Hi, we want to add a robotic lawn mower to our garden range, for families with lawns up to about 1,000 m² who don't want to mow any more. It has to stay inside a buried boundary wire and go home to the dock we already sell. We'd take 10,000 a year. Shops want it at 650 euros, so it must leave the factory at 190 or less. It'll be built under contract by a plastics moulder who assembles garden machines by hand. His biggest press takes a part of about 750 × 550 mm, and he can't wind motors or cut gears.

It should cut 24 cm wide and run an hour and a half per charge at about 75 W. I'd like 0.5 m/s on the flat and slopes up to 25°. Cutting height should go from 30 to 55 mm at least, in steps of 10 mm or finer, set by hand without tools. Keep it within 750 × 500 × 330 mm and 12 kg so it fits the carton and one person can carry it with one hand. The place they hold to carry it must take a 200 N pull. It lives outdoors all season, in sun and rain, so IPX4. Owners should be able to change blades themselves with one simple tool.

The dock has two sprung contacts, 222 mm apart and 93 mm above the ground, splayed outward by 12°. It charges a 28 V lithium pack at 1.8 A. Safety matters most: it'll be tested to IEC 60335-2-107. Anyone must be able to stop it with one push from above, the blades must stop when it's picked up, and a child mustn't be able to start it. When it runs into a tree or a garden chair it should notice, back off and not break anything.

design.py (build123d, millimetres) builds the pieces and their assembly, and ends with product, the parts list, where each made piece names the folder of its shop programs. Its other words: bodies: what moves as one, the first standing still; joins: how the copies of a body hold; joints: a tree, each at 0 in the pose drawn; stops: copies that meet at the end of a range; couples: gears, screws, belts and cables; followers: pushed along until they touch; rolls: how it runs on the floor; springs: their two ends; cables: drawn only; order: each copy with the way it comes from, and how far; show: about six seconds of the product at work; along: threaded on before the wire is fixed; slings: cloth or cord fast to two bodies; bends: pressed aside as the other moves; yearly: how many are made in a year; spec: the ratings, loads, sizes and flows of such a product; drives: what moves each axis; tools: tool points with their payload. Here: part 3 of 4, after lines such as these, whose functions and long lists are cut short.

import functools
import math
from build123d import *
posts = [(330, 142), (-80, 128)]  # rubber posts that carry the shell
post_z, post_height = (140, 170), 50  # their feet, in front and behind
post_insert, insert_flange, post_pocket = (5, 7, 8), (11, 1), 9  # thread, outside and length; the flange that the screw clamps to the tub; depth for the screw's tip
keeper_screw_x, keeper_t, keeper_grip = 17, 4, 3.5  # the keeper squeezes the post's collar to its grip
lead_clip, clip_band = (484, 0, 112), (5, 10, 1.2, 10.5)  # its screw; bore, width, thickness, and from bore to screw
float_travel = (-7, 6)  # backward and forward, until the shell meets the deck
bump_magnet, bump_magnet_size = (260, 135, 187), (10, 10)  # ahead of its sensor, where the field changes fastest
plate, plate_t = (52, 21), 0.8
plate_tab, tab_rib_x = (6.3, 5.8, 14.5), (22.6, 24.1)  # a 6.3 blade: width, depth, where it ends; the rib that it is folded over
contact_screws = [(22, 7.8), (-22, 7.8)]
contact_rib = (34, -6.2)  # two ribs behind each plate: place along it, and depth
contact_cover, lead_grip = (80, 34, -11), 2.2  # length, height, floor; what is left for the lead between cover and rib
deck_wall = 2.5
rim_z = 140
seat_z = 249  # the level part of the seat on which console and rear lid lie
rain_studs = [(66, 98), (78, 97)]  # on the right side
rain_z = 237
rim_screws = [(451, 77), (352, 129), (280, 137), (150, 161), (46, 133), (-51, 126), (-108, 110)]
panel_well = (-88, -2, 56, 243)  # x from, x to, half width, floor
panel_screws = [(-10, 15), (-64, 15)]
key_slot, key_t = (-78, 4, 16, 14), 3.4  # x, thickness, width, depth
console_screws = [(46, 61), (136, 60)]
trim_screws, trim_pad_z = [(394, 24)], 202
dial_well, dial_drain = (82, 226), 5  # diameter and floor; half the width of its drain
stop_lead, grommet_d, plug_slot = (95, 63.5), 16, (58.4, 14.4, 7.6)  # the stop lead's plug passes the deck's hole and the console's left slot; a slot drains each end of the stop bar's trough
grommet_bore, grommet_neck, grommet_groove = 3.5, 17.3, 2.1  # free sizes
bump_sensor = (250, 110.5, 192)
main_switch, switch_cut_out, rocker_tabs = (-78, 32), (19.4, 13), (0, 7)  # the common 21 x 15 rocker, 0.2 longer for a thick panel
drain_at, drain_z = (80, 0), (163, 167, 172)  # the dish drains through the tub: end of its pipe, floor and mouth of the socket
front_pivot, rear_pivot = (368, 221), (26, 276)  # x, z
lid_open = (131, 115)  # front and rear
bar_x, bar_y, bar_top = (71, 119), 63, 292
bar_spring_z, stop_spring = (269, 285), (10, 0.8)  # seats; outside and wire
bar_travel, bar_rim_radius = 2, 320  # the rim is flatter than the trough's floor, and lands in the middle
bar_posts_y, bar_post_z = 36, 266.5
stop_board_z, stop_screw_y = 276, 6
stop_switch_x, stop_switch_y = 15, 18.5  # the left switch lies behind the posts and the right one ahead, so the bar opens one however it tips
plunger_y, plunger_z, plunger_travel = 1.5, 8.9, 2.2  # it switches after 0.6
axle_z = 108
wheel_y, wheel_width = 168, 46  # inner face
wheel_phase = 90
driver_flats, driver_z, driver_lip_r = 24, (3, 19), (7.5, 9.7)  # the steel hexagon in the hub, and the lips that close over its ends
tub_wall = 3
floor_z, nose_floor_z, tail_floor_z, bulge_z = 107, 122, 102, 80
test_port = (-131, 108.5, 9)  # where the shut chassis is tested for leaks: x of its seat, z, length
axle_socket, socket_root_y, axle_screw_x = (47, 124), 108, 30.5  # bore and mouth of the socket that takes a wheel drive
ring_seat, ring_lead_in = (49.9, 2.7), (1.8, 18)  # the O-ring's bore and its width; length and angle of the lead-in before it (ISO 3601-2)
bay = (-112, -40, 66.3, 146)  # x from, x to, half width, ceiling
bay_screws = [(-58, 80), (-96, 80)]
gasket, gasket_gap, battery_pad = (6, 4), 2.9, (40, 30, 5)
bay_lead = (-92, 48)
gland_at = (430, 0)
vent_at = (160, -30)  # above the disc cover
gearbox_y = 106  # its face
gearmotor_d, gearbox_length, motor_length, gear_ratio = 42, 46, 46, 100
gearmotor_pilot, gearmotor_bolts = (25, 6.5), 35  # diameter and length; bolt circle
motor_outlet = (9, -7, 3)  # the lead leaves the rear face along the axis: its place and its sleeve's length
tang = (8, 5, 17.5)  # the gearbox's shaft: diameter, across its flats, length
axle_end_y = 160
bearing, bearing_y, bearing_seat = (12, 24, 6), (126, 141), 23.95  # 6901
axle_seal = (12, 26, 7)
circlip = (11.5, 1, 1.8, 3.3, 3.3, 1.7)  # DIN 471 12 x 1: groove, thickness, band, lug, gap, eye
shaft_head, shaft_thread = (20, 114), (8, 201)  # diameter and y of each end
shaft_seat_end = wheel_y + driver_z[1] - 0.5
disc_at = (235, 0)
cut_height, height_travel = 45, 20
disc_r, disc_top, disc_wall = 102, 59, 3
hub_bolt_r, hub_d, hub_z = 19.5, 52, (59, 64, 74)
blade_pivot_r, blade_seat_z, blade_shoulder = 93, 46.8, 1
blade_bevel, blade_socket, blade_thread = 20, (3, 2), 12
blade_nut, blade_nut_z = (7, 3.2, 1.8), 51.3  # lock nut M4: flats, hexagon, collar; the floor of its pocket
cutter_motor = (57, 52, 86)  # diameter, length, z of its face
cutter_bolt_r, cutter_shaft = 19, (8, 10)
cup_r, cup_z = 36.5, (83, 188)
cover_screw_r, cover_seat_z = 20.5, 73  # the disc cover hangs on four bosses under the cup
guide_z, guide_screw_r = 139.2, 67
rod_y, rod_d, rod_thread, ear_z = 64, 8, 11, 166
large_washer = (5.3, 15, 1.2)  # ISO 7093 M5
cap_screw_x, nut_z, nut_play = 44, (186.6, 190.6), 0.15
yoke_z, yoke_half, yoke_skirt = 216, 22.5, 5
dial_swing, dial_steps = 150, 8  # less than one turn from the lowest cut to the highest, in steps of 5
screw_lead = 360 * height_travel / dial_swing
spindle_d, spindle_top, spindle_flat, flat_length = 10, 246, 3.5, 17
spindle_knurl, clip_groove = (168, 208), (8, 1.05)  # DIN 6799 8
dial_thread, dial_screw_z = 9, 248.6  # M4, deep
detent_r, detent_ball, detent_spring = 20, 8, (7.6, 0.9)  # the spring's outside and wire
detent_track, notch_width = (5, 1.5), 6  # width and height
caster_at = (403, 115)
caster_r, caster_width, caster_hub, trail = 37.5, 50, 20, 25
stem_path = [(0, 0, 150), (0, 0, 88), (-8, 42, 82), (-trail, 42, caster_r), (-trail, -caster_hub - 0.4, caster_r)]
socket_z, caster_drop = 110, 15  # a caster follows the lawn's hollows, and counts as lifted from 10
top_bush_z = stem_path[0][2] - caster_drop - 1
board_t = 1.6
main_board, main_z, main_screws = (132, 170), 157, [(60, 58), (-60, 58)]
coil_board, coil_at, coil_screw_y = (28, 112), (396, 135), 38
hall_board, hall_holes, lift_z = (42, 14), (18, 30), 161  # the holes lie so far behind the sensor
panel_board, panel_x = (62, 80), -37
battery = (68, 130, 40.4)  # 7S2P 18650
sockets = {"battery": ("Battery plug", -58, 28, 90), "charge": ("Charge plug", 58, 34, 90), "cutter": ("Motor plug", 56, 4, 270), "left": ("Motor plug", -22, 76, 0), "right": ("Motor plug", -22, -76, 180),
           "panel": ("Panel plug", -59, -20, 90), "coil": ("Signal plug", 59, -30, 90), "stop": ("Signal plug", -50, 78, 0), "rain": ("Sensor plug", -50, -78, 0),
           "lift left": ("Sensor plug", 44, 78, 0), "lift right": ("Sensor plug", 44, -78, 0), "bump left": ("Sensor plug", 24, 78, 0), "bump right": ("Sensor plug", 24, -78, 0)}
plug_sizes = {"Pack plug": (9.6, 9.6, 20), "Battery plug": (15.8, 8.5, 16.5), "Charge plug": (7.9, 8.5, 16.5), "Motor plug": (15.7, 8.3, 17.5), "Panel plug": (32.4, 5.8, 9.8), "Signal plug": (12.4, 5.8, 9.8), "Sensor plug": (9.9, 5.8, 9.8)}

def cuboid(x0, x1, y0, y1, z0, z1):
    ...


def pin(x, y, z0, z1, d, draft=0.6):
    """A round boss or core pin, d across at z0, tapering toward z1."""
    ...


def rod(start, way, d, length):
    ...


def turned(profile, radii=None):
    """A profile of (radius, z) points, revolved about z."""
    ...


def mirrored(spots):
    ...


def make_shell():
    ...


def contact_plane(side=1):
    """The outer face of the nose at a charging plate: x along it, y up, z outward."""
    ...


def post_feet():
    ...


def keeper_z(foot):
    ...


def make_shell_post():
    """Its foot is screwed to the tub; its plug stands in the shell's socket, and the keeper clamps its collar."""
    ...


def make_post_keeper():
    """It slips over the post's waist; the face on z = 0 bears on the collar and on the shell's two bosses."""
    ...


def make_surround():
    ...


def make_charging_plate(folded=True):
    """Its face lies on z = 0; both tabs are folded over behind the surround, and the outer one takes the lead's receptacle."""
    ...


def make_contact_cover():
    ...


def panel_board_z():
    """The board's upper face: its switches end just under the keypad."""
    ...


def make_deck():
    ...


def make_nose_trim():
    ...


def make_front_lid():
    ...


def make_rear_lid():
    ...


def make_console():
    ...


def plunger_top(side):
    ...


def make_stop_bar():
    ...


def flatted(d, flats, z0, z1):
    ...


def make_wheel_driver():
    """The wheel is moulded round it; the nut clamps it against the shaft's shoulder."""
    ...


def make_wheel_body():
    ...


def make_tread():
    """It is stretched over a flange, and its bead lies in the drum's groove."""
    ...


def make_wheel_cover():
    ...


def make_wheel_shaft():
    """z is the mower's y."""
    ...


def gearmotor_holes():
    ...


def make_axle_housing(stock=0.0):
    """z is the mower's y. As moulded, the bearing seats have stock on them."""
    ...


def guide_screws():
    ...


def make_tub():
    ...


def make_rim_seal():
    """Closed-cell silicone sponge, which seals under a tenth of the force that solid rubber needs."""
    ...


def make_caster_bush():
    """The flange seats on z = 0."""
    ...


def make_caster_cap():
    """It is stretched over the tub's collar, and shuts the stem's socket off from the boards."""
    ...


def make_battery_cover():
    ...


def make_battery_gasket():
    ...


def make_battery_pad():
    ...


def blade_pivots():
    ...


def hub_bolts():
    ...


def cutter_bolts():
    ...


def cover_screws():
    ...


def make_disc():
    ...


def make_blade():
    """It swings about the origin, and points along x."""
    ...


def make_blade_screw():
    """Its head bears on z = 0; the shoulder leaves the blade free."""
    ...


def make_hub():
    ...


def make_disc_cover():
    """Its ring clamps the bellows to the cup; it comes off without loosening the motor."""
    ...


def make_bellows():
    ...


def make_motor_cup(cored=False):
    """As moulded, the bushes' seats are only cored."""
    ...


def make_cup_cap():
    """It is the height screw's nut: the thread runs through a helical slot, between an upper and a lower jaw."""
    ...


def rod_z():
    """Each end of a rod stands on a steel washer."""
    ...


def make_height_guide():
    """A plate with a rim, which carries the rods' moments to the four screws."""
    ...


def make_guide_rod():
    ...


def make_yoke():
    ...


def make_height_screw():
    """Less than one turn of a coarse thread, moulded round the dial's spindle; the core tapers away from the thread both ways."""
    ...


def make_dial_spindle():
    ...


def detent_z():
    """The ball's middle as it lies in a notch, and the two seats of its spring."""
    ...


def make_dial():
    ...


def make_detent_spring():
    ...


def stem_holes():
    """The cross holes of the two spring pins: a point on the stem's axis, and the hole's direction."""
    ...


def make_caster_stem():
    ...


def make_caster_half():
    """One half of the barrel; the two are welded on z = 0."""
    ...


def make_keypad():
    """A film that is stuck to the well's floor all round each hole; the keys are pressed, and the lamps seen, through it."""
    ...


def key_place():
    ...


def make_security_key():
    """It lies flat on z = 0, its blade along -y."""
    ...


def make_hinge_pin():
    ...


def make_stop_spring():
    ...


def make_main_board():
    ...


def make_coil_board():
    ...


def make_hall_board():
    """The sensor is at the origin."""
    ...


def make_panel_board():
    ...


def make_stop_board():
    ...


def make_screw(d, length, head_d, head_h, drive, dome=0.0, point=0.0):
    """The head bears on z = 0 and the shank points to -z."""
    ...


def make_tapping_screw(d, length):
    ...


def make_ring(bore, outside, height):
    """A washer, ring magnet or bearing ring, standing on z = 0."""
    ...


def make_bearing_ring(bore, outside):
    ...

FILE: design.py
def make_insert():
    d, outside, length = post_insert
    with BuildPart() as insert:
        Cylinder(outside / 2, length, align=(Align.CENTER, Align.CENTER, Align.MAX))
        Cylinder(insert_flange[0] / 2, insert_flange[1], align=(Align.CENTER, Align.CENTER, Align.MAX))
        Hole(d / 2)
    return insert.part


def make_magnet(d, height):
    with BuildPart() as magnet:
        Cylinder(d / 2, height, align=(Align.CENTER, Align.CENTER, Align.MIN))
        chamfer(magnet.edges().filter_by(GeomType.CIRCLE), 0.15)
    return magnet.part


def make_spring_pin(d, length):
    with BuildPart() as tube:
        Cylinder(d / 2, length)
        Hole(d * 0.3)
    return tube.part


def make_nut(d, flats, height, collar=0.0):
    with BuildPart() as nut:
        with BuildSketch():
            RegularPolygon(flats / 2, 6, major_radius=False)
        extrude(amount=height)
        if collar:
            add(pin(0, 0, height, height + collar, flats - 0.8, 20))
        Hole(d / 2)
    return nut.part


def make_o_ring(bore, cord):
    with BuildPart() as ring:
        Torus((bore + cord) / 2, cord / 2)
    return ring.part

def make_clip(groove, outside, thick):
    with BuildPart() as clip:
        with BuildSketch():
            Circle(outside / 2)
            Circle(groove / 2, mode=Mode.SUBTRACT)
            Rectangle(groove - 1.5, outside, align=(Align.CENTER, Align.MAX), mode=Mode.SUBTRACT)
        extrude(amount=thick)
    return clip.part


def make_circlip(groove, thick, band, lug, gap, eye):
    """It sits on the groove's floor, and thins toward its lugs."""
    inner, eye_x = groove / 2, (gap + lug) / 2
    eye_y = -math.sqrt((inner + lug - eye) ** 2 - eye_x ** 2)
    with BuildPart() as ring:
        with BuildSketch() as flat:
            with Locations((0, 0.2 * band)):
                Circle(inner + 0.8 * band)
            with Locations((-eye_x, -0.6 * inner), (eye_x, -0.6 * inner)):
                Rectangle(lug, inner + lug, align=(Align.CENTER, Align.MAX))
            Circle(inner + lug, mode=Mode.INTERSECT)
            Circle(inner, mode=Mode.SUBTRACT)
            Rectangle(gap, inner + 2 * lug, align=(Align.CENTER, Align.MAX), mode=Mode.SUBTRACT)
            fillet(flat.vertices(), 0.15 * band)
            with Locations((-eye_x, eye_y), (eye_x, eye_y)):
                Circle(eye / 2, mode=Mode.SUBTRACT)
        extrude(amount=thick)
    return ring.part


def make_bush(bore, outside, length, flange):
    """The flange seats on z = 0."""
    with BuildPart() as bush:
        add(turned([(bore / 2 + 0.03, 1), (flange / 2, 1), (flange / 2, 0), (outside / 2, 0), (outside / 2, 1.8 - length), (outside / 2 - 0.3, 1 - length), (bore / 2 + 0.03, 1 - length)]))
    return bush.part


def make_shaft_seal(d, outside, width):
    """The air side lies on z = 0."""
    r, big = d / 2, outside / 2
    with BuildPart() as seal:
        add(turned([(big - 0.4, 0), (big, 0.7), (big, width - 0.7), (big - 0.4, width), (big - 1.4, width), (big - 1.4, 2), (r + 2.2, 2), (r + 2.4, width - 1), (r + 1.6, width - 0.4), (r, width - 2), (r + 1.4, 2), (r + 1.5, 0)]))
    return seal.part


def make_gearbox():
    """Its face lies on z = 0, and its shaft points to +z."""
    pilot_d, pilot_length = gearmotor_pilot
    r, back = gearmotor_d / 2, -gearbox_length
    with BuildPart() as case:
        add(turned([(3, back), (r, back), (r, -0.5), (r - 0.5, 0), (pilot_d / 2, 0), (pilot_d / 2, pilot_length - 0.5), (pilot_d / 2 - 0.5, pilot_length), (tang[0] / 2 + 0.03, pilot_length),
                    (tang[0] / 2 + 0.03, -10), (16, -10), (16, back + 3), (3, back + 3)]))
        add([pin(x, y, 0, -9, 4, 0) for x, y in gearmotor_holes()], mode=Mode.SUBTRACT)
    return case.part


def make_gearbox_output():
    """Planet carriers and shaft."""
    with BuildPart() as output:
        add([pin(0, 0, -10.2, -gearbox_length + 3.2, 31, 0), pin(0, 0, -11, gearmotor_pilot[1] + 1, tang[0], 0), flatted(tang[0], tang[1], 0, tang[2])])
        add(pin(0, 0, -gearbox_length, -gearbox_length + 12.2, 5.2, 0), mode=Mode.SUBTRACT)
    return output.part


def make_wheel_motor():
    front, back, r = -gearbox_length, -gearbox_length - motor_length, gearmotor_d / 2
    with BuildPart() as stator:
        add(turned([(2.53, front), (r, front), (r, back + 11), (r - 4, back + 11), (r - 4, back + 1), (r - 5, back), (0, back), (0, back + 4), (2.53, back + 4), (2.53, back + 10), (11, back + 10), (11, front - 6), (2.53, front - 6)]))
        add(pin(*motor_outlet[:2], back + 1, back - motor_outlet[2], 8, 0))
    return stator.part


def make_wheel_rotor():
    front, back = -gearbox_length, -gearbox_length - motor_length
    with BuildPart() as rotor:
        add([pin(0, 0, back + 4.2, front + 12, 5, 0), pin(0, 0, back + 10.2, front - 6.2, 21, 0)])
    return rotor.part


def make_cutter_motor():
    d, length, face = cutter_motor
    r, top, journal = d / 2, face + length, cutter_shaft[1] / 2 + 0.03
    with BuildPart() as stator:
        add(turned([(journal, face - 2), (10, face - 2), (10, face), (r, face), (r, top - 1), (r - 1, top), (0, top), (0, top - 3), (journal, top - 3), (journal, top - 10), (14.5, top - 10),
                    (14.5, face + 10), (journal, face + 10)]))
        add([pin(x, y, face, face + 8, 4, 0) for x, y in cutter_bolts()], mode=Mode.SUBTRACT)
    return stator.part


def make_cutter_rotor():
    _, length, face = cutter_motor
    end = hub_z[1] + 0.5
    with BuildPart() as rotor:
        add([pin(0, 0, face + 10.2, face + length - 10.2, 28, 0), pin(0, 0, hub_z[2], face + length - 3.2, cutter_shaft[1], 0), pin(0, 0, end, hub_z[2], cutter_shaft[0] - 0.02, 0)])
        add(cuboid(3, cutter_shaft[0] / 2 + 0.8, -0.99, 0.99, end + 0.5, hub_z[2] - 1))  # its key
        add(pin(0, 0, end, end + 12, 4, 0), mode=Mode.SUBTRACT)
    return rotor.part


def make_battery():
    """Fourteen 18650 cells and their protection board, in shrink sleeve; its socket stands on top, with the harness's plug in it."""
    long, wide, high = battery
    with BuildPart() as pack:
        with BuildSketch(Plane.YZ):
            with Locations((0, 18.5)):
                with GridLocations(18.5, 18.2, 7, 2):
                    Circle(9.4)
                Rectangle(wide - 16, 24)
            with Locations((0, high - 3)):
                RectangleRounded(wide - 14, 6, 1.5)
        extrude(amount=long / 2, both=True)
        with Locations((bay_lead[0] - (bay[0] + bay[1]) / 2, bay_lead[1], high)):
            add(make_plug("Pack plug"))
    return pack.part


def make_plug(kind):
    """A header with its keyed plug in it."""
    long, wide, high = plug_sizes[kind]
    with BuildPart() as plug:
        Box(long, wide, high * 0.65, align=(Align.CENTER, Align.CENTER, Align.MIN))
        Box(long - 1.6, wide - 1.6, high, align=(Align.CENTER, Align.CENTER, Align.MIN))
        with Locations((0, wide / 2, high * 0.65)):
            Box(3, 1.8, high * 0.5)
    return plug.part


def make_switch():
    """Subminiature microswitch, standing on z = 0."""
    with BuildPart() as case:
        Box(5.8, 12.8, 6.5, align=(Align.CENTER, Align.CENTER, Align.MIN))
        with Locations((0, plunger_y, 6.5)):
            Hole(0.85, 4)
    return case.part


def make_switch_plunger():
    with BuildPart() as plunger:
        add(pin(0, plunger_y, plunger_z - 4, plunger_z, 1.6, 0))
    return plunger.part


def make_rocker_case():
    """Its rim seats on z = 0, and two wedges snap in behind the panel."""
    long, wide = switch_cut_out
    end = long / 2 - 0.3
    with BuildPart() as case:
        with BuildSketch():
            RectangleRounded(21, 15, 1)
        extrude(amount=2)
        Box(long - 0.3, wide - 0.3, 12.5, align=(Align.CENTER, Align.CENTER, Align.MAX))
        with BuildSketch(Plane.XZ):
            Polygon((end, -deck_wall), (end, -8), (end + 0.9, -deck_wall - 0.4), (end + 0.3, -deck_wall), align=None)
            mirror(about=Plane.YZ)
        extrude(amount=3, both=True)
        with Locations((0, 0, -4.6)):
            Box(long - 2.5, wide - 1.7, 8, align=(Align.CENTER, Align.CENTER, Align.MIN), mode=Mode.SUBTRACT)
        add(rod((0, 0.4 - wide / 2, 1), (0, 1, 0), 1.3, wide - 0.8), mode=Mode.SUBTRACT)
        with Locations(*[(x, 0, -12.5) for x in rocker_tabs]):
            Box(0.8, 4.8, 7.5, align=(Align.CENTER, Align.CENTER, Align.MAX))
    return case.part


def make_rocker():
    """It lies level, its pivot on the y axis."""
    r, wide = switch_cut_out[0] / 2 - 1.4, switch_cut_out[1]
    with BuildPart() as rocker:
        with BuildSketch(Plane.XZ):
            Circle(r)
            Polygon((0, 1.3), (-r, 2.8), (-r, -2), (r, -2), (r, 2.8), align=None, mode=Mode.INTERSECT)
        extrude(amount=wide / 2 - 1, both=True)
        add(rod((0, 0.45 - wide / 2, 0), (0, 1, 0), 1.2, wide - 0.9))
    return rocker.part


def make_vent():
    """Its head seats on z = 0, over its membrane."""
    with BuildPart() as vent:
        with BuildSketch():
            RegularPolygon(8, 6, major_radius=False)
        extrude(amount=4)
        add([pin(0, 0, 4, 6, 15.5, 20), pin(0, 0, 0, -10, 12, 0)])
        add(pin(0, 0, 0, -10, 7, 0), mode=Mode.SUBTRACT)
    return vent.part


def make_gland():
    with BuildPart() as gland:
        add([pin(0, 0, 0, -8, 12, 0), pin(0, 0, 0, 7, 12, 0), turned([(0, 5.5), (8.35, 5.5), (8.35, 16), (7.9, 17.5), (6, 22), (0, 22)])])
        with BuildSketch():
            RegularPolygon(7.5, 6, major_radius=False)
        extrude(amount=3.5)
        Hole(2.5)
    return gland.part


def make_grommet():
    """A closed ring that comes on the stop lead, and is pushed into the deck once the plug has passed; it squeezes lead, hole and wall."""
    bore, neck, rim = grommet_bore / 2, grommet_neck / 2, grommet_d / 2 + 1.5
    under, lower, upper = -deck_wall, -(deck_wall + grommet_groove) / 2, -(deck_wall - grommet_groove) / 2
    with BuildPart() as grommet:
        add(turned([(bore, under - 1.5), (rim, under - 1.5), (rim, lower), (neck, lower), (neck, upper), (rim, upper), (rim, 1.5), (bore, 1.5)]))
    return grommet.part


def make_ring_terminal():
    with BuildPart() as terminal:
        with BuildSketch():
            Circle(3.8)
            Rectangle(2, 6, align=(Align.CENTER, Align.MIN))
            Circle(2.15, mode=Mode.SUBTRACT)
        extrude(amount=0.6)
        add(rod((0, 5, -0.8), (0, 1, 0), 2.6, 5))  # crimp barrel
    return terminal.part


def make_receptacle():
    """It is pushed along +x on to a 6.3 x 0.8 blade, whose end lies at the origin."""
    with BuildPart() as receptacle:
        with BuildSketch(Plane.YZ.offset(-0.4)):
            with Locations((0, -0.7)):
                RectangleRounded(7.4, 3, 0.6)
            Rectangle(plate_tab[0], plate_t - 0.06, mode=Mode.SUBTRACT)
            with Locations((0, -1.4)):
                Rectangle(1, 2.4, mode=Mode.SUBTRACT)
        extrude(amount=8)
        add([cuboid(-2, 0, -1, 1, 0.4, 0.8), rod((-1.5, 0, -0.9), (-1, 0, 0), 3.2, 6.5)])  # crimp barrel
    return receptacle.part


def make_lead_clip():
    """Its screw stands at the origin, and the lead runs along y."""
    bore, wide, thick, reach = clip_band
    r = bore / 2 + thick
    with BuildPart() as clip:
        with BuildSketch(Plane.XZ):
            with Locations((-reach, r)):
                Circle(r)
            with Locations((-reach, 0)):
                Rectangle(reach + 5, 2 * thick, align=(Align.MIN, Align.MIN))
            with Locations((-reach, r)):
                Circle(bore / 2, mode=Mode.SUBTRACT)
        extrude(amount=wide / 2, both=True)
        Cylinder(2.2, 10, mode=Mode.SUBTRACT)
        fillet(clip.edges().filter_by(Axis.Z).group_by(Axis.X)[-1], 4)
    return clip.part


def make_ball(d):
    with BuildPart() as ball:
        Sphere(d / 2)
    return ball.part


# ================================================================ places
sides = (1, -1)  # left, right
upside_down = Rot(180, 0, 0)
axles = [Location((0, 0, axle_z), (-90 * side, 0, 0)) for side in sides]  # z points outward
shafts = [axle * Rot(0, 0, -side * wheel_phase) for axle, side in zip(axles, sides)]
wheels = [shaft * Pos(0, 0, wheel_y) for shaft in shafts]
gearmotors = [axle * Pos(0, 0, gearbox_y) * Rot(0, 0, 90 + 90 * side) for axle, side in zip(axles, sides)]
cutter = Pos(*disc_at, 0)
casters = [Pos(x, y, 0) for x, y in mirrored([caster_at])]
caster_axles = [caster * Pos(-trail, 0, caster_r) * Rot(-90, 0, 0) for caster in casters]  # z points to the stem's leg
contacts = [contact_plane(side).location for side in sides]
bar_middle = sum(bar_x) / 2
panel_z = panel_board_z() - board_t
bay_x = (bay[0] + bay[1]) / 2
stop_switches = [Pos(bar_middle - side * stop_switch_x, side * stop_switch_y, stop_board_z + board_t) * Rot(0, 0, 90 - 90 * side) for side in sides]
rocker_place, rocker_tilt = Pos(*main_switch, panel_well[3]) * Rot(0, 0, 90), 10
pack_top = tail_floor_z + battery[2]
seal_t = 1
# Screws whose holes lead into the sealed room; z = 0 is the face under their sealing washer.
cover_seats = [*[Pos(x, y, seat_z - deck_wall) * upside_down for x, y in mirrored(console_screws)], *[Pos(x, y, trim_pad_z - deck_wall) * upside_down for x, y in mirrored(trim_screws)]]
stud_seats = [Pos(x, -y, rain_z) for x, y in rain_studs]
axle_seats = [axle * Pos(x, y, axle_end_y) for axle in axles for x, y in gearmotor_holes()]
motor_seats = [cutter * Pos(x, y, cup_z[0]) * upside_down for x, y in cutter_bolts()]
port_seat = Pos(test_port[0], 0, test_port[1]) * Rot(0, -90, 0)
# Faces on which a large washer and a screw bear: under the posts, under the height guide and on the yoke.
post_seats = [Pos(x, y, z - tub_wall) * upside_down for x, y, z in post_feet()]
rod_seats = [cutter * Pos(0, side * rod_y, z) * turn for z, turn in ((guide_z, upside_down), (yoke_z + 3, Rot())) for side in sides]
keepers = [Pos(x, y, keeper_z(z)) * Rot(0, 0, 0 if y > 0 else 180) for x, y, z in post_feet()]
clip_place = Pos(*lead_clip) * upside_down
detent_at = (disc_at[0] - detent_r, disc_at[1])
hall_places = [*[Pos(x, y, lift_z) * Rot(0, 0, math.copysign(90, y)) for x, y in mirrored([caster_at])], *[Pos(x, y, bump_sensor[2] + board_t) * upside_down for x, y in mirrored([bump_sensor[:2]])]]


def plugs(kind):
    return [Pos(x, y, main_z + board_t) * Rot(0, 0, turn) * make_plug(kind) for name, x, y, turn in sockets.values() if name == kind]


def on_washers(seats):
    return [seat * Pos(0, 0, seal_t) for seat in seats]


def copies(shape, places):
    return [place * shape for place in places]


if __name__ == "__main__":
    assembly = Compound(children=[
        Pos() * make_tub(),  # Tub-1
        Pos() * make_rim_seal(),  # Rim seal-1
        Pos() * make_deck(),  # Deck-1
        *copies(make_tapping_screw(4.2, 16), [
            *[Pos(x, y, rim_z - tub_wall) * upside_down for x, y in mirrored(rim_screws)],
            *on_washers(cover_seats),
            *[Pos(x, y, tail_floor_z - gasket_gap - 3) * upside_down for x, y in mirrored(bay_screws)],
            *[Pos(x, y, guide_z + 3) for x, y in guide_screws()],
            *[cutter * Pos(x, 0, nut_z[1]) for x in (cap_screw_x, -cap_screw_x)],
            *[axle * Pos(x, 0, axle_socket[1] + 3) for axle in axles for x in (axle_screw_x, -axle_screw_x)],
            *[keeper * Pos(side * keeper_screw_x, 0, -keeper_t) * upside_down for keeper in keepers for side in sides]]),  # Housing screw
        *copies(make_tapping_screw(4.2, 13), [
            *[cutter * Pos(x, y, cover_seat_z - 2.5) * upside_down for x, y in cover_screws()], clip_place * Pos(0, 0, 2 * clip_band[2]), *on_washers([port_seat])]),  # Short screw
        *copies(make_ring(4.3, 7, seal_t), [*cover_seats, *stud_seats, *axle_seats, *motor_seats, port_seat]),  # Sealing washer
        Pos(*drain_at, drain_z[1] + 1) * make_o_ring(12, 2),  # Drain O-ring-1
        Pos(*vent_at, floor_z) * upside_down * make_vent(),  # Vent-1
        Pos() * make_shell(),  # Shell-1
        *copies(make_shell_post(), [Pos(*foot) for foot in post_feet()]),  # Shell post
        *copies(make_insert(), [Pos(*foot) * upside_down for foot in post_feet()]),  # Post insert
        *copies(make_post_keeper(), keepers),  # Post keeper
        clip_place * make_lead_clip(),  # Lead clip-1
        *copies(make_magnet(*bump_magnet_size), [Pos(x, y, bump_magnet[2]) for x, y in mirrored([bump_magnet[:2]])]),  # Bump magnet
        *copies(make_surround(), contacts),  # Plate surround
        *copies(make_charging_plate(), [contact * Pos(0, 0, 1.2) for contact in contacts]),  # Charging plate
        *copies(make_receptacle(), [contact * Rot(0, 0, 90 - 90 * side) * Pos(plate_tab[2], 0, 1.2 + plate_t / 2 - plate_tab[1]) for contact, side in zip(contacts, sides)]),  # Receptacle
        *copies(make_contact_cover(), contacts),  # Contact cover
        Pos() * make_nose_trim(),  # Nose trim-1
        Pos() * make_front_lid(),  # Front lid-1
        Pos() * make_console(),  # Console-1
        Pos() * make_rear_lid(),  # Rear lid-1
        *copies(make_hinge_pin(), [Location((x, 0, z), (90, 0, 0)) for x, z in (front_pivot, rear_pivot)]),  # Hinge pin
        Pos() * make_stop_bar(),  # Stop bar-1
        *copies(make_stop_spring(), [Pos(bar_middle, side * bar_posts_y, bar_spring_z[0]) for side in sides]),  # Stop spring
        *copies(make_ring(3.2, 9, 0.8), [Pos(bar_middle, side * bar_posts_y, bar_post_z - 0.8) for side in sides]),  # Stop washer
        Pos(bar_middle, 0, stop_board_z) * make_stop_board(),  # Stop board-1
        *copies(make_switch(), stop_switches),  # Stop switch
        *copies(make_switch_plunger(), stop_switches),  # Stop switch plunger
        *copies(make_tapping_screw(2.2, 6.5), [Pos(bar_middle, side * stop_screw_y, stop_board_z + board_t) for side in sides]),  # Stop board screw
        Pos(*stop_lead, seat_z) * make_grommet(),  # Grommet-1
        Pos(panel_x, 0, panel_well[3]) * make_keypad(),  # Keypad-1
        Pos(panel_x, 0, panel_z) * make_panel_board(),  # Panel board-1
        rocker_place * make_rocker_case(),  # Main switch-1
        rocker_place * Pos(0, 0, 1) * Rot(0, -rocker_tilt, 0) * make_rocker(),  # Main switch rocker-1
        key_place() * make_security_key(),  # Security key-1
        key_place() * Pos(0, -key_slot[3] / 2, key_t - 2) * make_magnet(6, 2),  # Key magnet-1
        *copies(make_screw(4, 10, 8, 3.1, 2.5, 1.8), on_washers(stud_seats)),  # Rain stud
        *copies(make_ring_terminal(), [Pos(x, -y, rain_z - deck_wall - 0.6) for x, y in rain_studs]),  # Ring terminal
        *copies(make_nut(4, 7, 3.2), [Pos(x, -y, rain_z - deck_wall - 3.8) * Rot(0, 0, 30) for x, y in rain_studs]),  # Stud nut
        *copies(make_wheel_motor(), gearmotors),  # Wheel motor
        *copies(make_wheel_rotor(), gearmotors),  # Wheel motor rotor
        *copies(make_gearbox(), gearmotors),  # Gearbox
        *copies(make_gearbox_output(), [shaft * Pos(0, 0, gearbox_y) for shaft in shafts]),  # Gearbox output
        *copies(make_axle_housing(), axles),  # Axle housing
        *copies(make_o_ring(axle_socket[0] - 0.5, 2), [axle * Pos(0, 0, axle_socket[1] - ring_lead_in[0] - ring_seat[1] / 2) for axle in axles]),  # Axle O-ring
        *copies(make_screw(4, 60, 7, 4, 3), on_washers(axle_seats)),  # Axle screw
        *copies(make_bearing_ring(bearing[0], 15.8), [axle * Pos(0, 0, y) for axle in axles for y in bearing_y]),  # Bearing inner ring
        *copies(make_bearing_ring(16, bearing[1]), [axle * Pos(0, 0, y) for axle in axles for y in bearing_y]),  # Bearing outer ring
        *copies(make_circlip(*circlip), [shaft * Pos(0, 0, bearing_y[1] + bearing[2]) for shaft in shafts]),  # Circlip
        *copies(make_shaft_seal(*axle_seal), [axle * Pos(0, 0, axle_end_y - 1) * upside_down for axle in axles]),  # Axle seal
        *copies(make_wheel_shaft(), shafts),  # Wheel shaft
        *copies(make_wheel_driver(), wheels),  # Wheel driver
        *copies(make_wheel_body(), wheels),  # Wheel body
        *copies(make_tread(), wheels),  # Tread
        *copies(make_wheel_cover(), wheels),  # Wheel cover
        *copies(make_ring(8.4, 16, 1.6), [wheel * Pos(0, 0, driver_z[1]) for wheel in wheels]),  # Wheel washer
        *copies(make_nut(8, 13, 6.8, 2.4), [wheel * Pos(0, 0, driver_z[1] + 1.6) for wheel in wheels]),  # Wheel nut
        cutter * make_bellows(),  # Bellows-1
        cutter * make_height_guide(),  # Height guide-1
        *copies(make_guide_rod(), [cutter * Pos(0, side * rod_y, rod_z()[0]) for side in sides]),  # Guide rod
        *copies(make_ring(*large_washer), [*post_seats, *rod_seats, *[seat * Pos(0, 0, -3) * upside_down for seat in rod_seats]]),  # Clamp washer
        cutter * make_yoke(),  # Yoke-1
        cutter * make_motor_cup(),  # Motor cup-1
        *copies(make_bush(rod_d, 10, 7.5, 15), [cutter * Pos(0, side * rod_y, z) * turn for side in sides for z, turn in ((cup_z[1], Rot()), (ear_z, upside_down))]),  # Guide bush
        cutter * make_cup_cap(),  # Cup cap-1
        cutter * make_height_screw(),  # Height screw-1
        cutter * make_dial_spindle(),  # Dial spindle-1
        cutter * Pos(0, 0, yoke_z + 3) * make_clip(clip_groove[0], 16, 1),  # E-clip-1
        Pos(*detent_at, detent_z()[0]) * make_ball(detent_ball),  # Detent ball-1
        Pos(*detent_at, detent_z()[1]) * make_detent_spring(),  # Detent spring-1
        cutter * Pos(0, 0, dial_well[1] - 1.4) * make_o_ring(spindle_d - 0.4, 2),  # Dial O-ring-1
        cutter * make_dial(),  # Height dial-1
        cutter * make_cutter_motor(),  # Cutter motor-1
        cutter * make_cutter_rotor(),  # Cutter motor rotor-1
        cutter * Pos(0, 0, cup_z[0] - 7.5) * make_shaft_seal(cutter_shaft[1], 22, 7),  # Cutter seal-1
        cutter * make_disc_cover(),  # Disc cover-1
        *copies(make_screw(4, 10, 7, 4, 3), on_washers(motor_seats)),  # Motor screw
        cutter * make_hub(),  # Hub-1
        cutter * Pos(0, 0, hub_z[1] - 1) * make_ring(4.3, 12, 1),  # Hub washer-1
        *copies(make_screw(4, 10, 7.6, 2.2, 2.5, 1.9), [cutter * Pos(0, 0, hub_z[1] - 1) * upside_down, cutter * Pos(0, 0, dial_screw_z)]),  # Centre screw
        cutter * make_disc(),  # Disc-1
        *copies(make_ring(5.3, 10, 1), [cutter * Pos(x, y, disc_top - disc_wall - 1) for x, y in hub_bolts()]),  # Disc washer
        *copies(make_screw(5, 10, 8.5, 5, 4), [cutter * Pos(x, y, disc_top - disc_wall - 1) * upside_down for x, y in hub_bolts()]),  # Disc screw
        *copies(make_nut(4, *blade_nut), [cutter * Pos(x, y, blade_nut_z) for x, y in blade_pivots()]),  # Blade nut
        *copies(make_ring(4.3, 9, 0.8), [cutter * Pos(x, y, cut_height + blade_shoulder) for x, y in blade_pivots()]),  # Blade washer
        *copies(make_blade(), [cutter * Pos(x, y, cut_height) * Rot(0, 0, math.degrees(math.atan2(y, x))) for x, y in blade_pivots()]),  # Blade
        *copies(make_blade_screw(), [cutter * Pos(x, y, cut_height) * upside_down for x, y in blade_pivots()]),  # Blade screw
        *copies(make_caster_bush(), [caster * Pos(0, 0, z) * turn for caster in casters for z, turn in ((top_bush_z, Rot()), (socket_z, upside_down))]),  # Caster bush
        *copies(make_caster_stem(), casters),  # Caster stem
        *copies(make_spring_pin(3, 16), [caster * Plane(at, z_dir=way).location for caster in casters for at, way in stem_holes()]),  # Spring pin
        *copies(make_ring(10.5, 20, 2), [place for caster, axle in zip(casters, caster_axles) for place in (caster * Pos(0, 0, socket_z - 3), axle * Pos(0, 0, caster_hub + 0.3))]),  # Thrust washer
        *copies(make_caster_half(), [axle * turn for axle in caster_axles for turn in (Rot(), upside_down)]),  # Caster wheel half
        *copies(make_ring(*large_washer), [place for caster, axle in zip(casters, caster_axles) for place in (caster * Pos(stem_path[0]), axle * Pos(0, 0, -caster_hub - 1.6))]),  # Stem washer
        *copies(make_ring(6, 12, 3), [caster * Pos(0, 0, stem_path[0][2] + 1.2) for caster in casters]),  # Lift magnet
        *copies(make_caster_cap(), casters),  # Caster cap
        *copies(make_screw(5, 12, 9.5, 2.75, 3, 2.3), [
            *[place for caster, axle in zip(casters, caster_axles) for place in (caster * Pos(0, 0, stem_path[0][2] + 4.2), axle * Pos(0, 0, -caster_hub - 1.6) * upside_down)],
            *[seat * Pos(0, 0, large_washer[2]) for seat in (*post_seats, *rod_seats)]]),  # Button screw
        Pos(bay_x, 0, tail_floor_z) * make_battery(),  # Battery-1
        Pos(bay_x, 0, bay[3] - battery_pad[2]) * make_battery_pad(),  # Battery pad-1
        Pos(bay_x, 0, tail_floor_z - gasket_gap) * make_battery_gasket(),  # Battery gasket-1
        Pos() * make_battery_cover(),  # Battery cover-1
        Pos(*gland_at, nose_floor_z) * upside_down * make_gland(),  # Cable gland-1
        *copies(make_nut(12, 17, 5), [Pos(*gland_at, nose_floor_z + tub_wall), Pos(*vent_at, floor_z + tub_wall)]),  # Gland nut
        Pos(0, 0, main_z) * make_main_board(),  # Main board-1
        *plugs("Battery plug"),  # Battery plug
        *plugs("Charge plug"),  # Charge plug
        *plugs("Motor plug"),  # Motor plug
        *plugs("Panel plug"),  # Panel plug
        *plugs("Signal plug"),  # Signal plug
        *plugs("Sensor plug"),  # Sensor plug
        Pos(coil_at[0], 0, coil_at[1]) * make_coil_board(),  # Coil board-1
        *copies(make_hall_board(), hall_places),  # Hall board
        *copies(make_tapping_screw(2.9, 9.5), [
            *[Pos(x, y, main_z + board_t) for x, y in mirrored(main_screws)],
            *[Pos(x, y, coil_at[1] + board_t) for x, y in mirrored([(coil_at[0], coil_screw_y)])],
            *[place * Pos(-reach, 0, board_t) for place in hall_places for reach in hall_holes],
            *[contact * Pos(x, y, contact_cover[2] - 2) * upside_down for contact in contacts for x, y in mirrored(contact_screws)],
            *[Pos(bar_middle, side * bar_posts_y, bar_post_z - 0.8) * upside_down for side in sides],
            *[Pos(x, y, panel_z) * upside_down for x, y in mirrored(panel_screws)]]),  # Small screw
    ])


# ================================================================ product
def named(piece, *numbers):
    return [f"{piece}-{k}" for k in numbers]


def span(piece, first, last):
    return named(piece, *range(first, last + 1))


def made(name, material, finish, **more):
    return {name: {"folder": name.lower().replace(" ", "_"), "material": material, "finish": finish, **more}}


def bought(name, what, material=None, finish=None, grams=None, **more):
    return {name: {"bought": what, **{k: v for k, v in (("material", material), ("finish", finish), ("grams", grams)) if v}, **more}}


def thread(male, d, pitch, start, end):
    return {"male": male, "d": d, "pitch": pitch, "from": list(start), "to": list(end)}


def put(names, way, travel, **more):
    return {"put": [names] if isinstance(names, str) else names, "from": list(way), "travel": travel, **more}


def first(name):
    return {"put": [name]}


up, down, left, right = (0, 0, 1), (0, 0, -1), (0, 1, 0), (0, -1, 0)
black, orange, grey, smoked, steel = "#3b393b plastic", "#ff6a14 plastic", "#b6b6be plastic", "#17141a plastic", "stainless steel"
gearmotor = "brushless motor 42 mm, 24 V 25 W 4400 rpm, Hall sensors, with planetary gearbox 100:1, face 4 x M4 on 35"
cutter_drive = "brushless motor 57 mm, 24 V 60 W 2900 rpm, Hall sensors, face 4 x M4 on 38"
ball_bearing = "sealed ball bearing 6901-2RS, 12 x 24 x 6"
microswitch = "sealed subminiature microswitch 12.8 x 6.5 x 5.8, 2 A, IP67, PCB, long stroke: switches at 0.6 of 2.2"
rocker_switch = "sealed rocker switch 21 x 15 with panel gasket, IP65, cut-out 19.2 x 13, 1-pole, 10 A"

# Bought machine screws come with a locking patch, and the boards are lacquered after soldering; neither is drawn
# Each header is drawn as one piece with its plug, which pulls off
pieces = {
    **made("Shell", "ASA", black), **made("Deck", "ASA", orange), **made("Tub", "PP-GF30", "#232325 plastic"), **made("Rim seal", "foam", "white foam"),
    **made("Shell post", "rubber EPDM", "black rubber"), **made("Post keeper", "PA6-GF30", "black plastic"),
    **made("Plate surround", "ASA", orange), **made("Charging plate", "brass C260", "nickel", set=True), **made("Contact cover", "ASA", "black plastic"),
    **made("Nose trim", "ASA", grey), **made("Console", "ASA", grey), **made("Front lid", "PC", smoked), **made("Rear lid", "PC", smoked), **made("Hinge pin", "stainless steel 304", steel),
    **made("Stop bar", "ASA", "#d8322c plastic"), **made("Stop spring", "stainless steel 304", steel), **made("Keypad", "PET", "clear", flexible=True), **made("Security key", "ABS", "red plastic"),
    **made("Axle housing", "PA6-GF30", "black plastic"), **made("Wheel body", "ASA", orange), **made("Tread", "rubber EPDM", "black rubber"), **made("Wheel cover", "ASA", "#141416 plastic"),
    **made("Wheel shaft", "stainless steel 303", steel, threads=[thread(True, shaft_thread[0], 1.25, (0, 0, shaft_thread[1]), (0, 0, shaft_seat_end + 2))]),
    **made("Wheel driver", "sintered stainless steel", steel),
    **made("Bellows", "rubber EPDM", "black rubber"), **made("Height guide", "PP-GF30", "black plastic"), **made("Guide rod", "stainless steel 303", steel), **made("Yoke", "PA6-GF30", "black plastic"),
    **made("Motor cup", "PA6-GF30", "dark grey plastic"), **made("Height dial", "ABS", "#55555a plastic"),
    **made("Cup cap", "acetal (POM)", "white plastic"), **made("Height screw", "PA6-GF30", "black plastic"), **made("Detent spring", "stainless steel 304", steel),
    **made("Dial spindle", "stainless steel 303", steel, threads=[thread(False, 4, 0.7, (0, 0, spindle_top), (0, 0, spindle_top - dial_thread))]),
    **made("Disc cover", "PP-GF30", "#2c2c2e plastic"), **made("Hub", "aluminium 6061-T6", "aluminium"), **made("Disc", "PA6-GF30", "#3a3c40 plastic"), **made("Blade", "stainless steel 420", steel),
    **made("Blade screw", "bolt steel 23MnB4", "zinc steel", threads=[thread(True, 4, 0.7, (0, 0, -blade_shoulder - blade_thread), (0, 0, -blade_shoulder - 0.7))]),
    **made("Caster stem", "stainless steel 304", steel), **made("Caster wheel half", "PA6", "#66686c plastic"), **made("Caster cap", "rubber EPDM", "black rubber"), **made("Caster bush", "acetal (POM)", "black plastic"),
    **made("Battery cover", "PP-GF30", "#232325 plastic"), **made("Battery gasket", "foam", "black foam"), **made("Battery pad", "foam", "black foam"),
    **{k: v for name in ("Main board", "Panel board", "Coil board", "Hall board", "Stop board") for k, v in made(name, "FR4", "green").items()},
    **bought("Wheel motor", gearmotor, "steel", "black paint", 210), **bought("Wheel motor rotor", gearmotor, "steel", "steel", 70), **bought("Gearbox output", gearmotor, "steel", "steel", 150),
    **bought("Gearbox", gearmotor, "steel", "zinc steel", 220, threads=[thread(False, 4, 0.7, (x, y, 0), (x, y, -9)) for x, y in gearmotor_holes()]),
    **bought("Cutter motor", cutter_drive, "steel", "black paint", 400, threads=[thread(False, 4, 0.7, (x, y, cutter_motor[2]), (x, y, cutter_motor[2] + 8)) for x, y in cutter_bolts()]),
    **bought("Cutter motor rotor", cutter_drive, "steel", "steel", 150, threads=[thread(False, 4, 0.7, (0, 0, hub_z[1] + 0.5), (0, 0, hub_z[1] + 12.5))]),
    **bought("Battery", "lithium-ion battery pack 7S2P 18650, 28 V 6 Ah, with protection board, thermistor and 4-way Mini-Fit Jr socket", "PVC", "blue plastic", 750),
    **bought("Stop switch", microswitch, "pbt", "black plastic", 0.5), **bought("Stop switch plunger", microswitch, "pbt", "red plastic", 0.01),
    **bought("Main switch", rocker_switch, "pa66", "black plastic", 3), **bought("Main switch rocker", rocker_switch, "pa66", "black plastic", 1),
    **bought("Vent", "screw-in pressure vent M12 x 1.5 with membrane and O-ring, IP68", "pa6", "black plastic", 2, threads=[thread(True, 12, 1.5, (0, 0, 0), (0, 0, -10))]),
    **bought("Sealing washer", "bonded seal M4, 4.3 x 7 x 1, stainless and nitrile", "stainless steel", steel, 0.15),
    **bought("Battery plug", "JST VH header and plug, 4 way, 10 A", "PA6", "white plastic", 2), **bought("Charge plug", "JST VH header and plug, 2 way, 10 A", "PA6", "white plastic", 1),
    **bought("Motor plug", "Molex Micro-Fit 3.0 header and plug, 8 way, 8.5 A", "PA6", "black plastic", 3), **bought("Panel plug", "JST XH header and plug, 12 way", "PA6", "white plastic", 2),
    **bought("Signal plug", "JST XH header and plug, 4 way", "PA6", "white plastic", 1), **bought("Sensor plug", "JST XH header and plug, 3 way", "PA6", "white plastic", 1),
    **bought("Bearing inner ring", ball_bearing, "steel", "steel", 3), **bought("Bearing outer ring", ball_bearing, "steel", "steel", 7),
    **bought("Axle seal", "rotary shaft seal 12 x 26 x 7, type A, nbr", "rubber", "black rubber", 5), **bought("Cutter seal", "rotary shaft seal 10 x 22 x 7, type A, nbr", "rubber", "black rubber", 4),
    **bought("Axle O-ring", "ORING 46.5x2"), **bought("Dial O-ring", "ORING 9.6x2"), **bought("Drain O-ring", "ORING 12x2"),
    **bought("E-clip", "DIN6799 8"), **bought("Detent ball", "BALL 8", finish=steel),
    **bought("Circlip", "shaft circlip DIN 471 12 x 1, groove 11.5 x 1.1", "spring steel", "blackened spring steel", 0.496, flexible=True),
    **bought("Guide bush", "flanged plain bush 8 x 10 x 7.5, flange 15, plastic", "filled pa6 with solid lubricant", "dark grey plastic", 0.4),
    **bought("Spring pin", "slotted spring pin ISO 8752 3 x 16, stainless", "stainless steel", steel, 0.6),
    **bought("Bump magnet", "MAGNET 10x10"), **bought("Key magnet", "MAGNET 6x2"), **bought("Lift magnet", "ring magnet 12 x 6 x 3, magnetised along, neodymium", "neodymium", "nickel", 1.9),
    **bought("Cable gland", "GLAND M12", finish="black plastic"), **bought("Gland nut", "cable gland locknut M12 x 1.5", "pa6", "black plastic", 1, threads=[thread(False, 12, 1.5, (0, 0, 0), (0, 0, 5))]),

    **bought("Grommet", "EPDM sealing grommet, IP67, for a 16 mm hole, 4 to 5 mm cable, 2.5 mm panel", "rubber", "black rubber", 1.5), **bought("Ring terminal", "crimp ring terminal M4, 0.5 mm2", "brass", "tin", 0.3),
    **bought("Receptacle", "crimp receptacle for a 6.3 x 0.8 blade, 1 mm2", "brass", "tin", 0.6), **bought("Lead clip", "nylon P-clip 5 mm, 10 wide, M4, black", "pa6", "black plastic", 0.6, flexible=True),
    **bought("Housing screw", "TAPPING 4.2x16", finish=steel), **bought("Short screw", "TAPPING 4.2x13", finish=steel),
    **bought("Small screw", "TAPPING 2.9x9.5", finish=steel), **bought("Stop board screw", "TAPPING 2.2x6.5", finish=steel),
    **bought("Axle screw", "ISO4762 M4x60", finish=steel), **bought("Motor screw", "ISO4762 M4x10", finish=steel), **bought("Disc screw", "ISO4762 M5x10", finish="zinc steel"), **bought("Centre screw", "ISO7380 M4x10", finish=steel),
    **bought("Button screw", "ISO7380 M5x12", finish=steel), **bought("Rain stud", "ISO7045 M4x10", finish=steel), **bought("Stud nut", "ISO4032 M4"), **bought("Wheel nut", "ISO7040 M8"),
    **bought("Post insert", "flanged brass insert M5 for moulding in, 7 x 8, flange 11 x 1", "brass", "brass", 1.8, threads=[thread(False, post_insert[0], 0.8, (0, 0, 0), (0, 0, -post_insert[2]))]),
    **bought("Blade nut", "ISO10511 M4", finish=steel), **bought("Wheel washer", "ISO7089 M8"), **bought("Disc washer", "ISO7089 M5"), **bought("Blade washer", "ISO7089 M4", finish=steel), **bought("Thrust washer", "ISO7089 M10", finish=steel),
    **bought("Stem washer", "large washer ISO 7093 M5", "stainless steel", steel, 1.5), **bought("Hub washer", "large washer ISO 7093 M4", "stainless steel", steel, 0.8),
    **bought("Stop washer", "large washer ISO 7093 M3", "stainless steel", steel, 0.3), **bought("Clamp washer", "large washer ISO 7093 M5", "stainless steel", steel, 1.5)}

bodies = {"chassis": ["Tub-1"],
          "shell": ["Shell-1", *span("Bump magnet", 1, 2), *span("Plate surround", 1, 2), *span("Charging plate", 1, 2), *span("Receptacle", 1, 2), *span("Contact cover", 1, 2), *span("Small screw", 15, 22),
                    *span("Post keeper", 1, 4), *span("Housing screw", 35, 42), "Lead clip-1", "Short screw-5"],
          "front lid": ["Front lid-1"], "rear lid": ["Rear lid-1"], "stop bar": ["Stop bar-1", *span("Stop washer", 1, 2), *span("Small screw", 23, 24)],
          "key": ["Security key-1", "Key magnet-1"], "rocker": ["Main switch rocker-1"], "dial": ["Height screw-1", "Dial spindle-1", "Height dial-1", "Centre screw-2", "E-clip-1"], "detent": ["Detent ball-1"],
          "carrier": ["Motor cup-1", "Cup cap-1", "Cutter motor-1", "Cutter seal-1", "Disc cover-1", *span("Guide bush", 1, 4), *span("Motor screw", 1, 4), *span("Sealing washer", 17, 20),
                      *span("Housing screw", 29, 30), *span("Short screw", 1, 4)],
          "disc": ["Disc-1", "Hub-1", "Hub washer-1", "Centre screw-1", "Cutter motor rotor-1", *(name for piece in ("Disc washer", "Disc screw", "Blade nut", "Blade washer", "Blade screw") for name in span(piece, 1, 3))],
          **{f"blade {k}": [f"Blade-{k}"] for k in (1, 2, 3)}}
cx, cy = disc_at
joints = [
    # The shell floats on its four rubber posts, sideways as well; only the stroke along x is listed
    {"name": "bump", "type": "slide", "on": "chassis", "moves": "shell", "at": [*posts[0], post_z[0] + post_height], "axis": [1, 0, 0], "range": list(float_travel)},
    {"name": "key", "type": "slide", "on": "chassis", "moves": "key", "at": [key_slot[0], 0, panel_well[3]], "axis": [0, 0, 1], "range": [0, 20], "comes_out": True, "after": {"rear lid": 90}},
    {"name": "power", "type": "hinge", "on": "chassis", "moves": "rocker", "at": [*main_switch, panel_well[3] + 1], "axis": [-1, 0, 0], "range": [0, 2 * rocker_tilt], "after": {"rear lid": 90}},
    {"name": "front lid", "type": "hinge", "on": "chassis", "moves": "front lid", "at": [front_pivot[0], 0, front_pivot[1]], "axis": [0, 1, 0], "range": [0, lid_open[0]], "holds_by": "hand"},
    {"name": "rear lid", "type": "hinge", "on": "chassis", "moves": "rear lid", "at": [rear_pivot[0], 0, rear_pivot[1]], "axis": [0, 1, 0], "range": [0, lid_open[1]], "holds_by": "hand"},
    {"name": "stop", "type": "slide", "on": "chassis", "moves": "stop bar", "at": [bar_middle, 0, bar_top], "axis": [0, 0, -1], "range": [0, bar_travel]},
    {"name": "dial", "type": "hinge", "on": "chassis", "moves": "dial", "at": [cx, cy, yoke_z], "axis": [0, 0, -1], "range": [-dial_swing, dial_swing], "holds_by": ["Detent ball-1", "Deck-1"]},
    {"name": "detent", "type": "slide", "on": "dial", "moves": "detent", "at": [*detent_at, detent_z()[0]], "axis": [0, 0, 1], "range": [0, detent_track[1]]},
    {"name": "height", "type": "slide", "on": "chassis", "moves": "carrier", "at": [cx, cy, ear_z], "axis": [0, 0, 1], "range": [-height_travel, height_travel]},
    {"name": "disc", "type": "hinge", "on": "carrier", "moves": "disc", "at": [cx, cy, cutter_motor[2]], "axis": [0, 0, 1]},
    *[{"name": f"blade {k + 1}", "type": "hinge", "on": "disc", "moves": f"blade {k + 1}", "at": [cx + x, cy + y, cut_height], "axis": [0, 0, 1]} for k, (x, y) in enumerate(blade_pivots())]]
couples = [{"follows": "height", "drive": "dial", "ratio": screw_lead / 360, "between": ["Cup cap-1", "Height screw-1"]}]
stops = [{"joint": "front lid", "at": lid_open[0], "between": ["Front lid-1", "Nose trim-1"]}, {"joint": "rear lid", "at": lid_open[1], "between": ["Rear lid-1", "Console-1"]},
         *[{"joint": "dial", "at": way * dial_swing, "between": ["Height dial-1", "Deck-1"]} for way in (1, -1)],
         {"joint": "stop", "at": 0, "between": ["Stop washer-1", "Console-1"]}, {"joint": "stop", "at": bar_travel, "between": ["Stop bar-1", "Console-1"]}]
joins = [["Key magnet-1", "Security key-1", "glue"], ["Hinge pin-1", "Nose trim-1", "press"], ["Hinge pin-2", "Console-1", "press"], ["Main switch-1", "Deck-1", "snap"],
         ["Cutter seal-1", "Motor cup-1", "press"], ["Battery pad-1", "Battery-1", "glue"], ["Keypad-1", "Deck-1", "glue"], ["Height screw-1", "Dial spindle-1", "overmould"],
         *[[name, "Motor cup-1", "press"] for name in span("Guide bush", 1, 4)], *[[name, "Tub-1", "press"] for name in span("Caster bush", 1, 4)], *[[name, "Disc-1", "press"] for name in span("Blade nut", 1, 3)],
         *[[f"Shell post-{k}", f"Post insert-{k}", "overmould"] for k in range(1, 5)]]
all_plugs = [name for kind in plug_sizes for name in span(kind, 1, sum(entry[0] == kind for entry in sockets.values()))]
joins += [[name, "Main board-1", "solder"] for name in all_plugs]
drives = [{"joint": "disc", "by": ["Cutter motor-1", "Cutter motor rotor-1"], "rated": 0.2, "peak": 0.32, "speed": 2900 * 6}]
followers = [{"joint": "detent", "between": ["Detent ball-1", "Deck-1"], "toward": -1}]
springs = [{"copy": "Detent spring-1", "from": ["detent", [*detent_at, detent_z()[1]]], "to": ["dial", [*detent_at, detent_z()[2]]]}]
axle_steps, caster_steps, wheel_steps, contact_steps = [], [], [], []

for k, (side, hand) in enumerate(zip(sides, ("left", "right")), 1):
    two, out, inboard = (2 * k - 1, 2 * k), (0, side, 0), (0, -side, 0)
    x, y = caster_at[0], side * caster_at[1]
    bodies |= {f"{hand} wheel": [f"{piece}-{k}" for piece in ("Wheel body", "Wheel driver", "Tread", "Wheel cover", "Wheel shaft", "Wheel washer", "Wheel nut", "Circlip", "Gearbox output")] + named("Bearing inner ring", *two),
               f"{hand} rotor": [f"Wheel motor rotor-{k}"], f"{hand} caster wheel": named("Caster wheel half", *two), f"{hand} stop switch": [f"Stop switch plunger-{k}"],
               f"{hand} caster": [f"Caster stem-{k}", f"Lift magnet-{k}", *(name for piece in ("Spring pin", "Thrust washer", "Stem washer", "Button screw") for name in named(piece, *two))]}
    joints += [{"name": f"{hand} wheel", "type": "hinge", "on": "chassis", "moves": f"{hand} wheel", "at": [0, side * bearing_y[1], axle_z], "axis": [0, 1, 0]},
               {"name": f"{hand} rotor", "type": "hinge", "on": "chassis", "moves": f"{hand} rotor", "at": [0, side * (gearbox_y - gearbox_length), axle_z], "axis": [0, 1, 0]},
               {"name": f"{hand} caster", "type": "turn-slide", "on": "chassis", "moves": f"{hand} caster", "at": [x, y, rim_z], "axis": [0, 0, -1], "range": [0, caster_drop], "lifted": True, "holds_by": "load"},
               {"name": f"{hand} caster wheel", "type": "hinge", "on": f"{hand} caster", "moves": f"{hand} caster wheel", "at": [x - trail, y, caster_r], "axis": [0, 1, 0]},
               {"name": f"{hand} stop switch", "type": "slide", "on": "chassis", "moves": f"{hand} stop switch", "at": plunger_top(side),
                "axis": [0, 0, -1], "range": [0, plunger_travel]}]
    couples.append({"follows": f"{hand} rotor", "drive": f"{hand} wheel", "ratio": gear_ratio, "between": [f"Wheel motor rotor-{k}", f"Gearbox output-{k}"], "unit": True})
    drives.append({"joint": f"{hand} wheel", "by": [f"Wheel motor-{k}", f"Wheel motor rotor-{k}"], "rated": 4, "peak": 9, "speed": 265})
    followers.append({"joint": f"{hand} stop switch", "between": [f"Stop switch plunger-{k}", "Stop bar-1"], "toward": -1})
    springs.append({"copy": f"Stop spring-{k}", "from": ["chassis", [bar_middle, side * bar_posts_y, bar_spring_z[0]]], "to": ["stop bar", [bar_middle, side * bar_posts_y, bar_spring_z[1]]]})
    joins += [[f"Tread-{k}", f"Wheel body-{k}", "press"], [f"Wheel cover-{k}", f"Wheel body-{k}", "snap"], [f"Axle seal-{k}", f"Axle housing-{k}", "press"], [f"Bump magnet-{k}", "Shell-1", "glue"],
              [*named("Caster wheel half", *two), "weld"], [f"Stop switch-{k}", "Stop board-1", "solder"], [f"Caster cap-{k}", "Tub-1", "press"],
              [f"Wheel body-{k}", f"Wheel driver-{k}", "overmould"], [f"Receptacle-{k}", f"Charging plate-{k}", "press"],
              *[[name, f"Axle housing-{k}", "press"] for name in named("Bearing outer ring", *two)], *[[name, f"Wheel shaft-{k}", "press"] for name in named("Bearing inner ring", *two)],
              *[[name, f"Caster stem-{k}", "press"] for name in named("Spring pin", *two)]]
    axle_steps += [
        {"group": f"{hand} axle", "steps": [
            first(f"Axle housing-{k}"), put([f"Bearing inner ring-{two[0]}", f"Bearing outer ring-{two[0]}"], inboard, 30), put(f"Wheel shaft-{k}", inboard, 95),
            put([f"Bearing inner ring-{two[1]}", f"Bearing outer ring-{two[1]}"], out, 65), put(f"Circlip-{k}", out, 60), put(f"Axle seal-{k}", out, 55), put(f"Axle O-ring-{k}", inboard, 25),
            put([f"{piece}-{k}" for piece in ("Gearbox", "Gearbox output", "Wheel motor", "Wheel motor rotor")], inboard, 25), put(span("Sealing washer", 4 * k + 5, 4 * k + 8), out, 10),
            put(span("Axle screw", 4 * k - 3, 4 * k), out, 65)]},
        put(f"@{hand} axle", out, 115), put(span("Housing screw", 29 + 2 * k, 30 + 2 * k), out, 50)]
    caster_steps += [
        {"group": f"{hand} caster", "steps": [
            first(f"Caster stem-{k}"), put(named("Spring pin", *two), (1, 0, 0), 20), put(f"Thrust washer-{two[0]}", up, 45), put(f"Thrust washer-{two[1]}", right, 50)]},
        put(f"@{hand} caster", down, 50), put(f"Stem washer-{two[0]}", up, 20), put(f"Lift magnet-{k}", up, 20), put(f"Button screw-{two[0]}", up, 25), put(f"Caster cap-{k}", up, 20)]
    wheel_steps += [{"group": f"{hand} wheel", "steps": [first(f"Wheel driver-{k}"), put(f"Wheel body-{k}", out, 25), put(f"Tread-{k}", out, 50)]}, put(f"@{hand} wheel", out, 45), put(f"Wheel washer-{k}", out, 30), put(f"Wheel nut-{k}", out, 30),
                    put(f"Wheel cover-{k}", out, 55),
                    {"group": f"{hand} caster wheel", "steps": [first(f"Caster wheel half-{two[0]}"), put(f"Caster wheel half-{two[1]}", right, 10)]}, put(f"@{hand} caster wheel", right, 60),
                    put(f"Stem washer-{two[1]}", right, 20), put(f"Button screw-{two[1]}", right, 20)]
    normal, along = contact_plane(side).z_dir, contact_plane(side).x_dir * side
    contact_steps += [put(f"Plate surround-{k}", normal, 20), put(f"Charging plate-{k}", normal, 20), {"put": [f"Receptacle-{k}"], "path": [list(along * -9), list(normal * -20)]},
                      put(f"Contact cover-{k}", -normal, 20), put(span("Small screw", 11 + 4 * k, 14 + 4 * k), -normal, 15)]

order = [
    first("Tub-1"), put(named("Caster bush", 1, 3), up, 15), put(named("Caster bush", 2, 4), down, 15), put(["Cable gland-1", "Vent-1"], down, 15), put([*span("Gland nut", 1, 2), "Drain O-ring-1"], up, 20),
    put("Bellows-1", up, 65),
    {"group": "carrier", "steps": [
        first("Motor cup-1"), put(named("Guide bush", 1, 3), up, 12), put(named("Guide bush", 2, 4), down, 12), put("Cutter seal-1", down, 12), put(["Cutter motor-1", "Cutter motor rotor-1"], up, 130),
        put(span("Sealing washer", 17, 20), down, 15), put(span("Motor screw", 1, 4), down, 25),
        {"group": "lead screw", "steps": [
            {"group": "height screw", "steps": [first("Dial spindle-1"), put("Height screw-1", down, 60)]}, first("Cup cap-1"), put("@height screw", up, 32, lead=screw_lead, at=[cx, cy, yoke_z])]},
        put("@lead screw", up, 35), put(span("Housing screw", 29, 30), up, 20)]},
    {"group": "height unit", "steps": [
        first("Height guide-1"), put(span("Clamp washer", 9, 10), up, 15), put(span("Guide rod", 1, 2), up, 15), put(span("Clamp washer", 5, 6), down, 10), put(span("Button screw", 9, 10), down, 15),
        put("@carrier", up, 160), put(span("Clamp washer", 11, 12), up, 10), put("Yoke-1", up, 40), put(span("Clamp washer", 7, 8), up, 10), put(span("Button screw", 11, 12), up, 15), put("E-clip-1", left, 20)]},
    put("@height unit", up, 90), put(span("Housing screw", 25, 28), up, 20), *axle_steps, *caster_steps,
    {"group": "main board", "steps": [first("Main board-1"), put(all_plugs, up, 10)]}, put("@main board", up, 30), put(["Coil board-1", *span("Hall board", 1, 2)], up, 30), put(span("Small screw", 1, 10), up, 15),
    {"group": "stop board", "steps": [first("Stop board-1"), *[put([f"Stop switch-{k}", f"Stop switch plunger-{k}"], up, 10) for k in (1, 2)]]},
    {"group": "console", "steps": [
        first("Console-1"), put("@stop board", up, 20), put(span("Stop board screw", 1, 2), up, 12), put(span("Stop spring", 1, 2), up, 20), put("Stop bar-1", up, 30), put(span("Stop washer", 1, 2), down, 10),
        put(span("Small screw", 23, 24), down, 15), put("Rear lid-1", up, 45), put("Hinge pin-2", left, 135)]},
    {"group": "deck", "steps": [
        first("Deck-1"), put("Keypad-1", up, 20), put("Panel board-1", down, 20), put(span("Small screw", 25, 28), down, 15), put(["Main switch-1", "Main switch rocker-1"], up, 30),
        put(span("Sealing washer", 7, 8), up, 10), put(span("Rain stud", 1, 2), up, 15),
        put(span("Ring terminal", 1, 2), down, 15), put(span("Stud nut", 1, 2), down, 15), put(span("Hall board", 3, 4), down, 20), put(span("Small screw", 11, 14), down, 15),
        {"group": "key", "steps": [first("Security key-1"), put("Key magnet-1", (1, 0, 0), 6)]}, put("@key", up, 25),
        put("Grommet-1", up, 10), put("@console", up, 50), put("Nose trim-1", up, 60), put(span("Sealing washer", 1, 6), down, 10), put(span("Housing screw", 15, 20), down, 20)]},
    put("Rim seal-1", up, 120), put("@deck", up, 120), put(span("Housing screw", 1, 14), down, 140), put("Sealing washer-21", (-1, 0, 0), 20), put("Short screw-6", (-1, 0, 0), 30),
    put(["Dial O-ring-1", "Detent ball-1"], up, 30), put("Detent spring-1", up, 20), put("Height dial-1", up, 30), put("Centre screw-2", up, 15), put("Front lid-1", up, 60), put("Hinge pin-1", left, 130), *wheel_steps,
    put("Disc cover-1", down, 50), put(span("Short screw", 1, 4), down, 20),
    put("Hub-1", down, 20), put("Hub washer-1", down, 12), put("Centre screw-1", down, 15),
    {"group": "disc", "steps": [first("Disc-1"), put(span("Blade nut", 1, 3), up, 10), put(span("Blade washer", 1, 3), down, 10), put(span("Blade", 1, 3), down, 10), put(span("Blade screw", 1, 3), down, 18)]},
    put("@disc", down, 30), put(span("Disc washer", 1, 3), down, 12), put(span("Disc screw", 1, 3), down, 15),
    {"group": "shell", "steps": [
        first("Shell-1"), put(span("Bump magnet", 1, 2), down, 10), *contact_steps, put("Lead clip-1", down, 20), put("Short screw-5", down, 20),
        *[step for k in range(1, 5) for step in (
            {"group": f"post {k}", "steps": [first(f"Post insert-{k}"), put(f"Shell post-{k}", up, 20), put(f"Post keeper-{k}", left if k % 2 else right, 30)]}, put(f"@post {k}", down, 30))],
        put(span("Housing screw", 35, 42), down, 20)]},
    put("@shell", up, 260), put(span("Clamp washer", 1, 4), down, 50), put(span("Button screw", 5, 8), down, 55),
    {"group": "battery", "steps": [first("Battery-1"), put("Battery pad-1", up, 10)]}, put("@battery", down, 70),
    {"group": "battery cover", "steps": [first("Battery cover-1"), put("Battery gasket-1", up, 10)]}, put("@battery cover", down, 15), put(span("Housing screw", 21, 24), down, 20)]


def lead(d, finish, *points):
    """Points are on the chassis unless they name their body."""
    spots = [p if isinstance(p[0], str) else ("chassis", p) for p in points]
    line = [Vector(p) for _, p in spots]
    ways = [(line[min(k + 1, len(line) - 1)] - line[max(k - 1, 0)]).normalized() for k in range(len(line))]
    return {"d": d, "finish": finish, "through": [[body, list(p), list(way)] for (body, _), p, way in zip(spots, line, ways)]}


def into(socket, rise=10):
    """The last two points of a lead that ends in a plug on the main board."""
    kind, x, y, _ = sockets[socket]
    top = main_z + board_t + plug_sizes[kind][2]
    return (x, y, top + rise), (x, y, top)


def behind_plate(side, along, depth):
    return "shell", tuple(contact_plane(side).from_local_coords((-side * along, 0, depth)))


def in_clip(y):
    bore, _, thick, reach = clip_band
    return "shell", (lead_clip[0] - reach, y, lead_clip[2] - bore / 2 - thick)


def from_motor(place, reach):
    x, y, sleeve = motor_outlet
    return tuple((place * Pos(x, y, -gearbox_length - motor_length - sleeve - reach)).position)


def on_tab(k, drop):
    return main_switch[0], main_switch[1] + rocker_tabs[k], panel_well[3] - 20 - drop


plate_lead = [(-6.5, -5.1), (-3, -5.2), (12, -7.2), (contact_rib[0], contact_rib[1] - lead_grip / 2), (52, -8.5)]  # along the plate, and depth
pack_x, pack_y = bay_lead
pack_lead = [(pack_x, pack_y, pack_top + plug_sizes["Pack plug"][2]), (pack_x, pack_y, 172), (-96, 30, 183), (-100, -8, 172), (-96, -42, 176)]  # its loop lets the pack be drawn out and unplugged
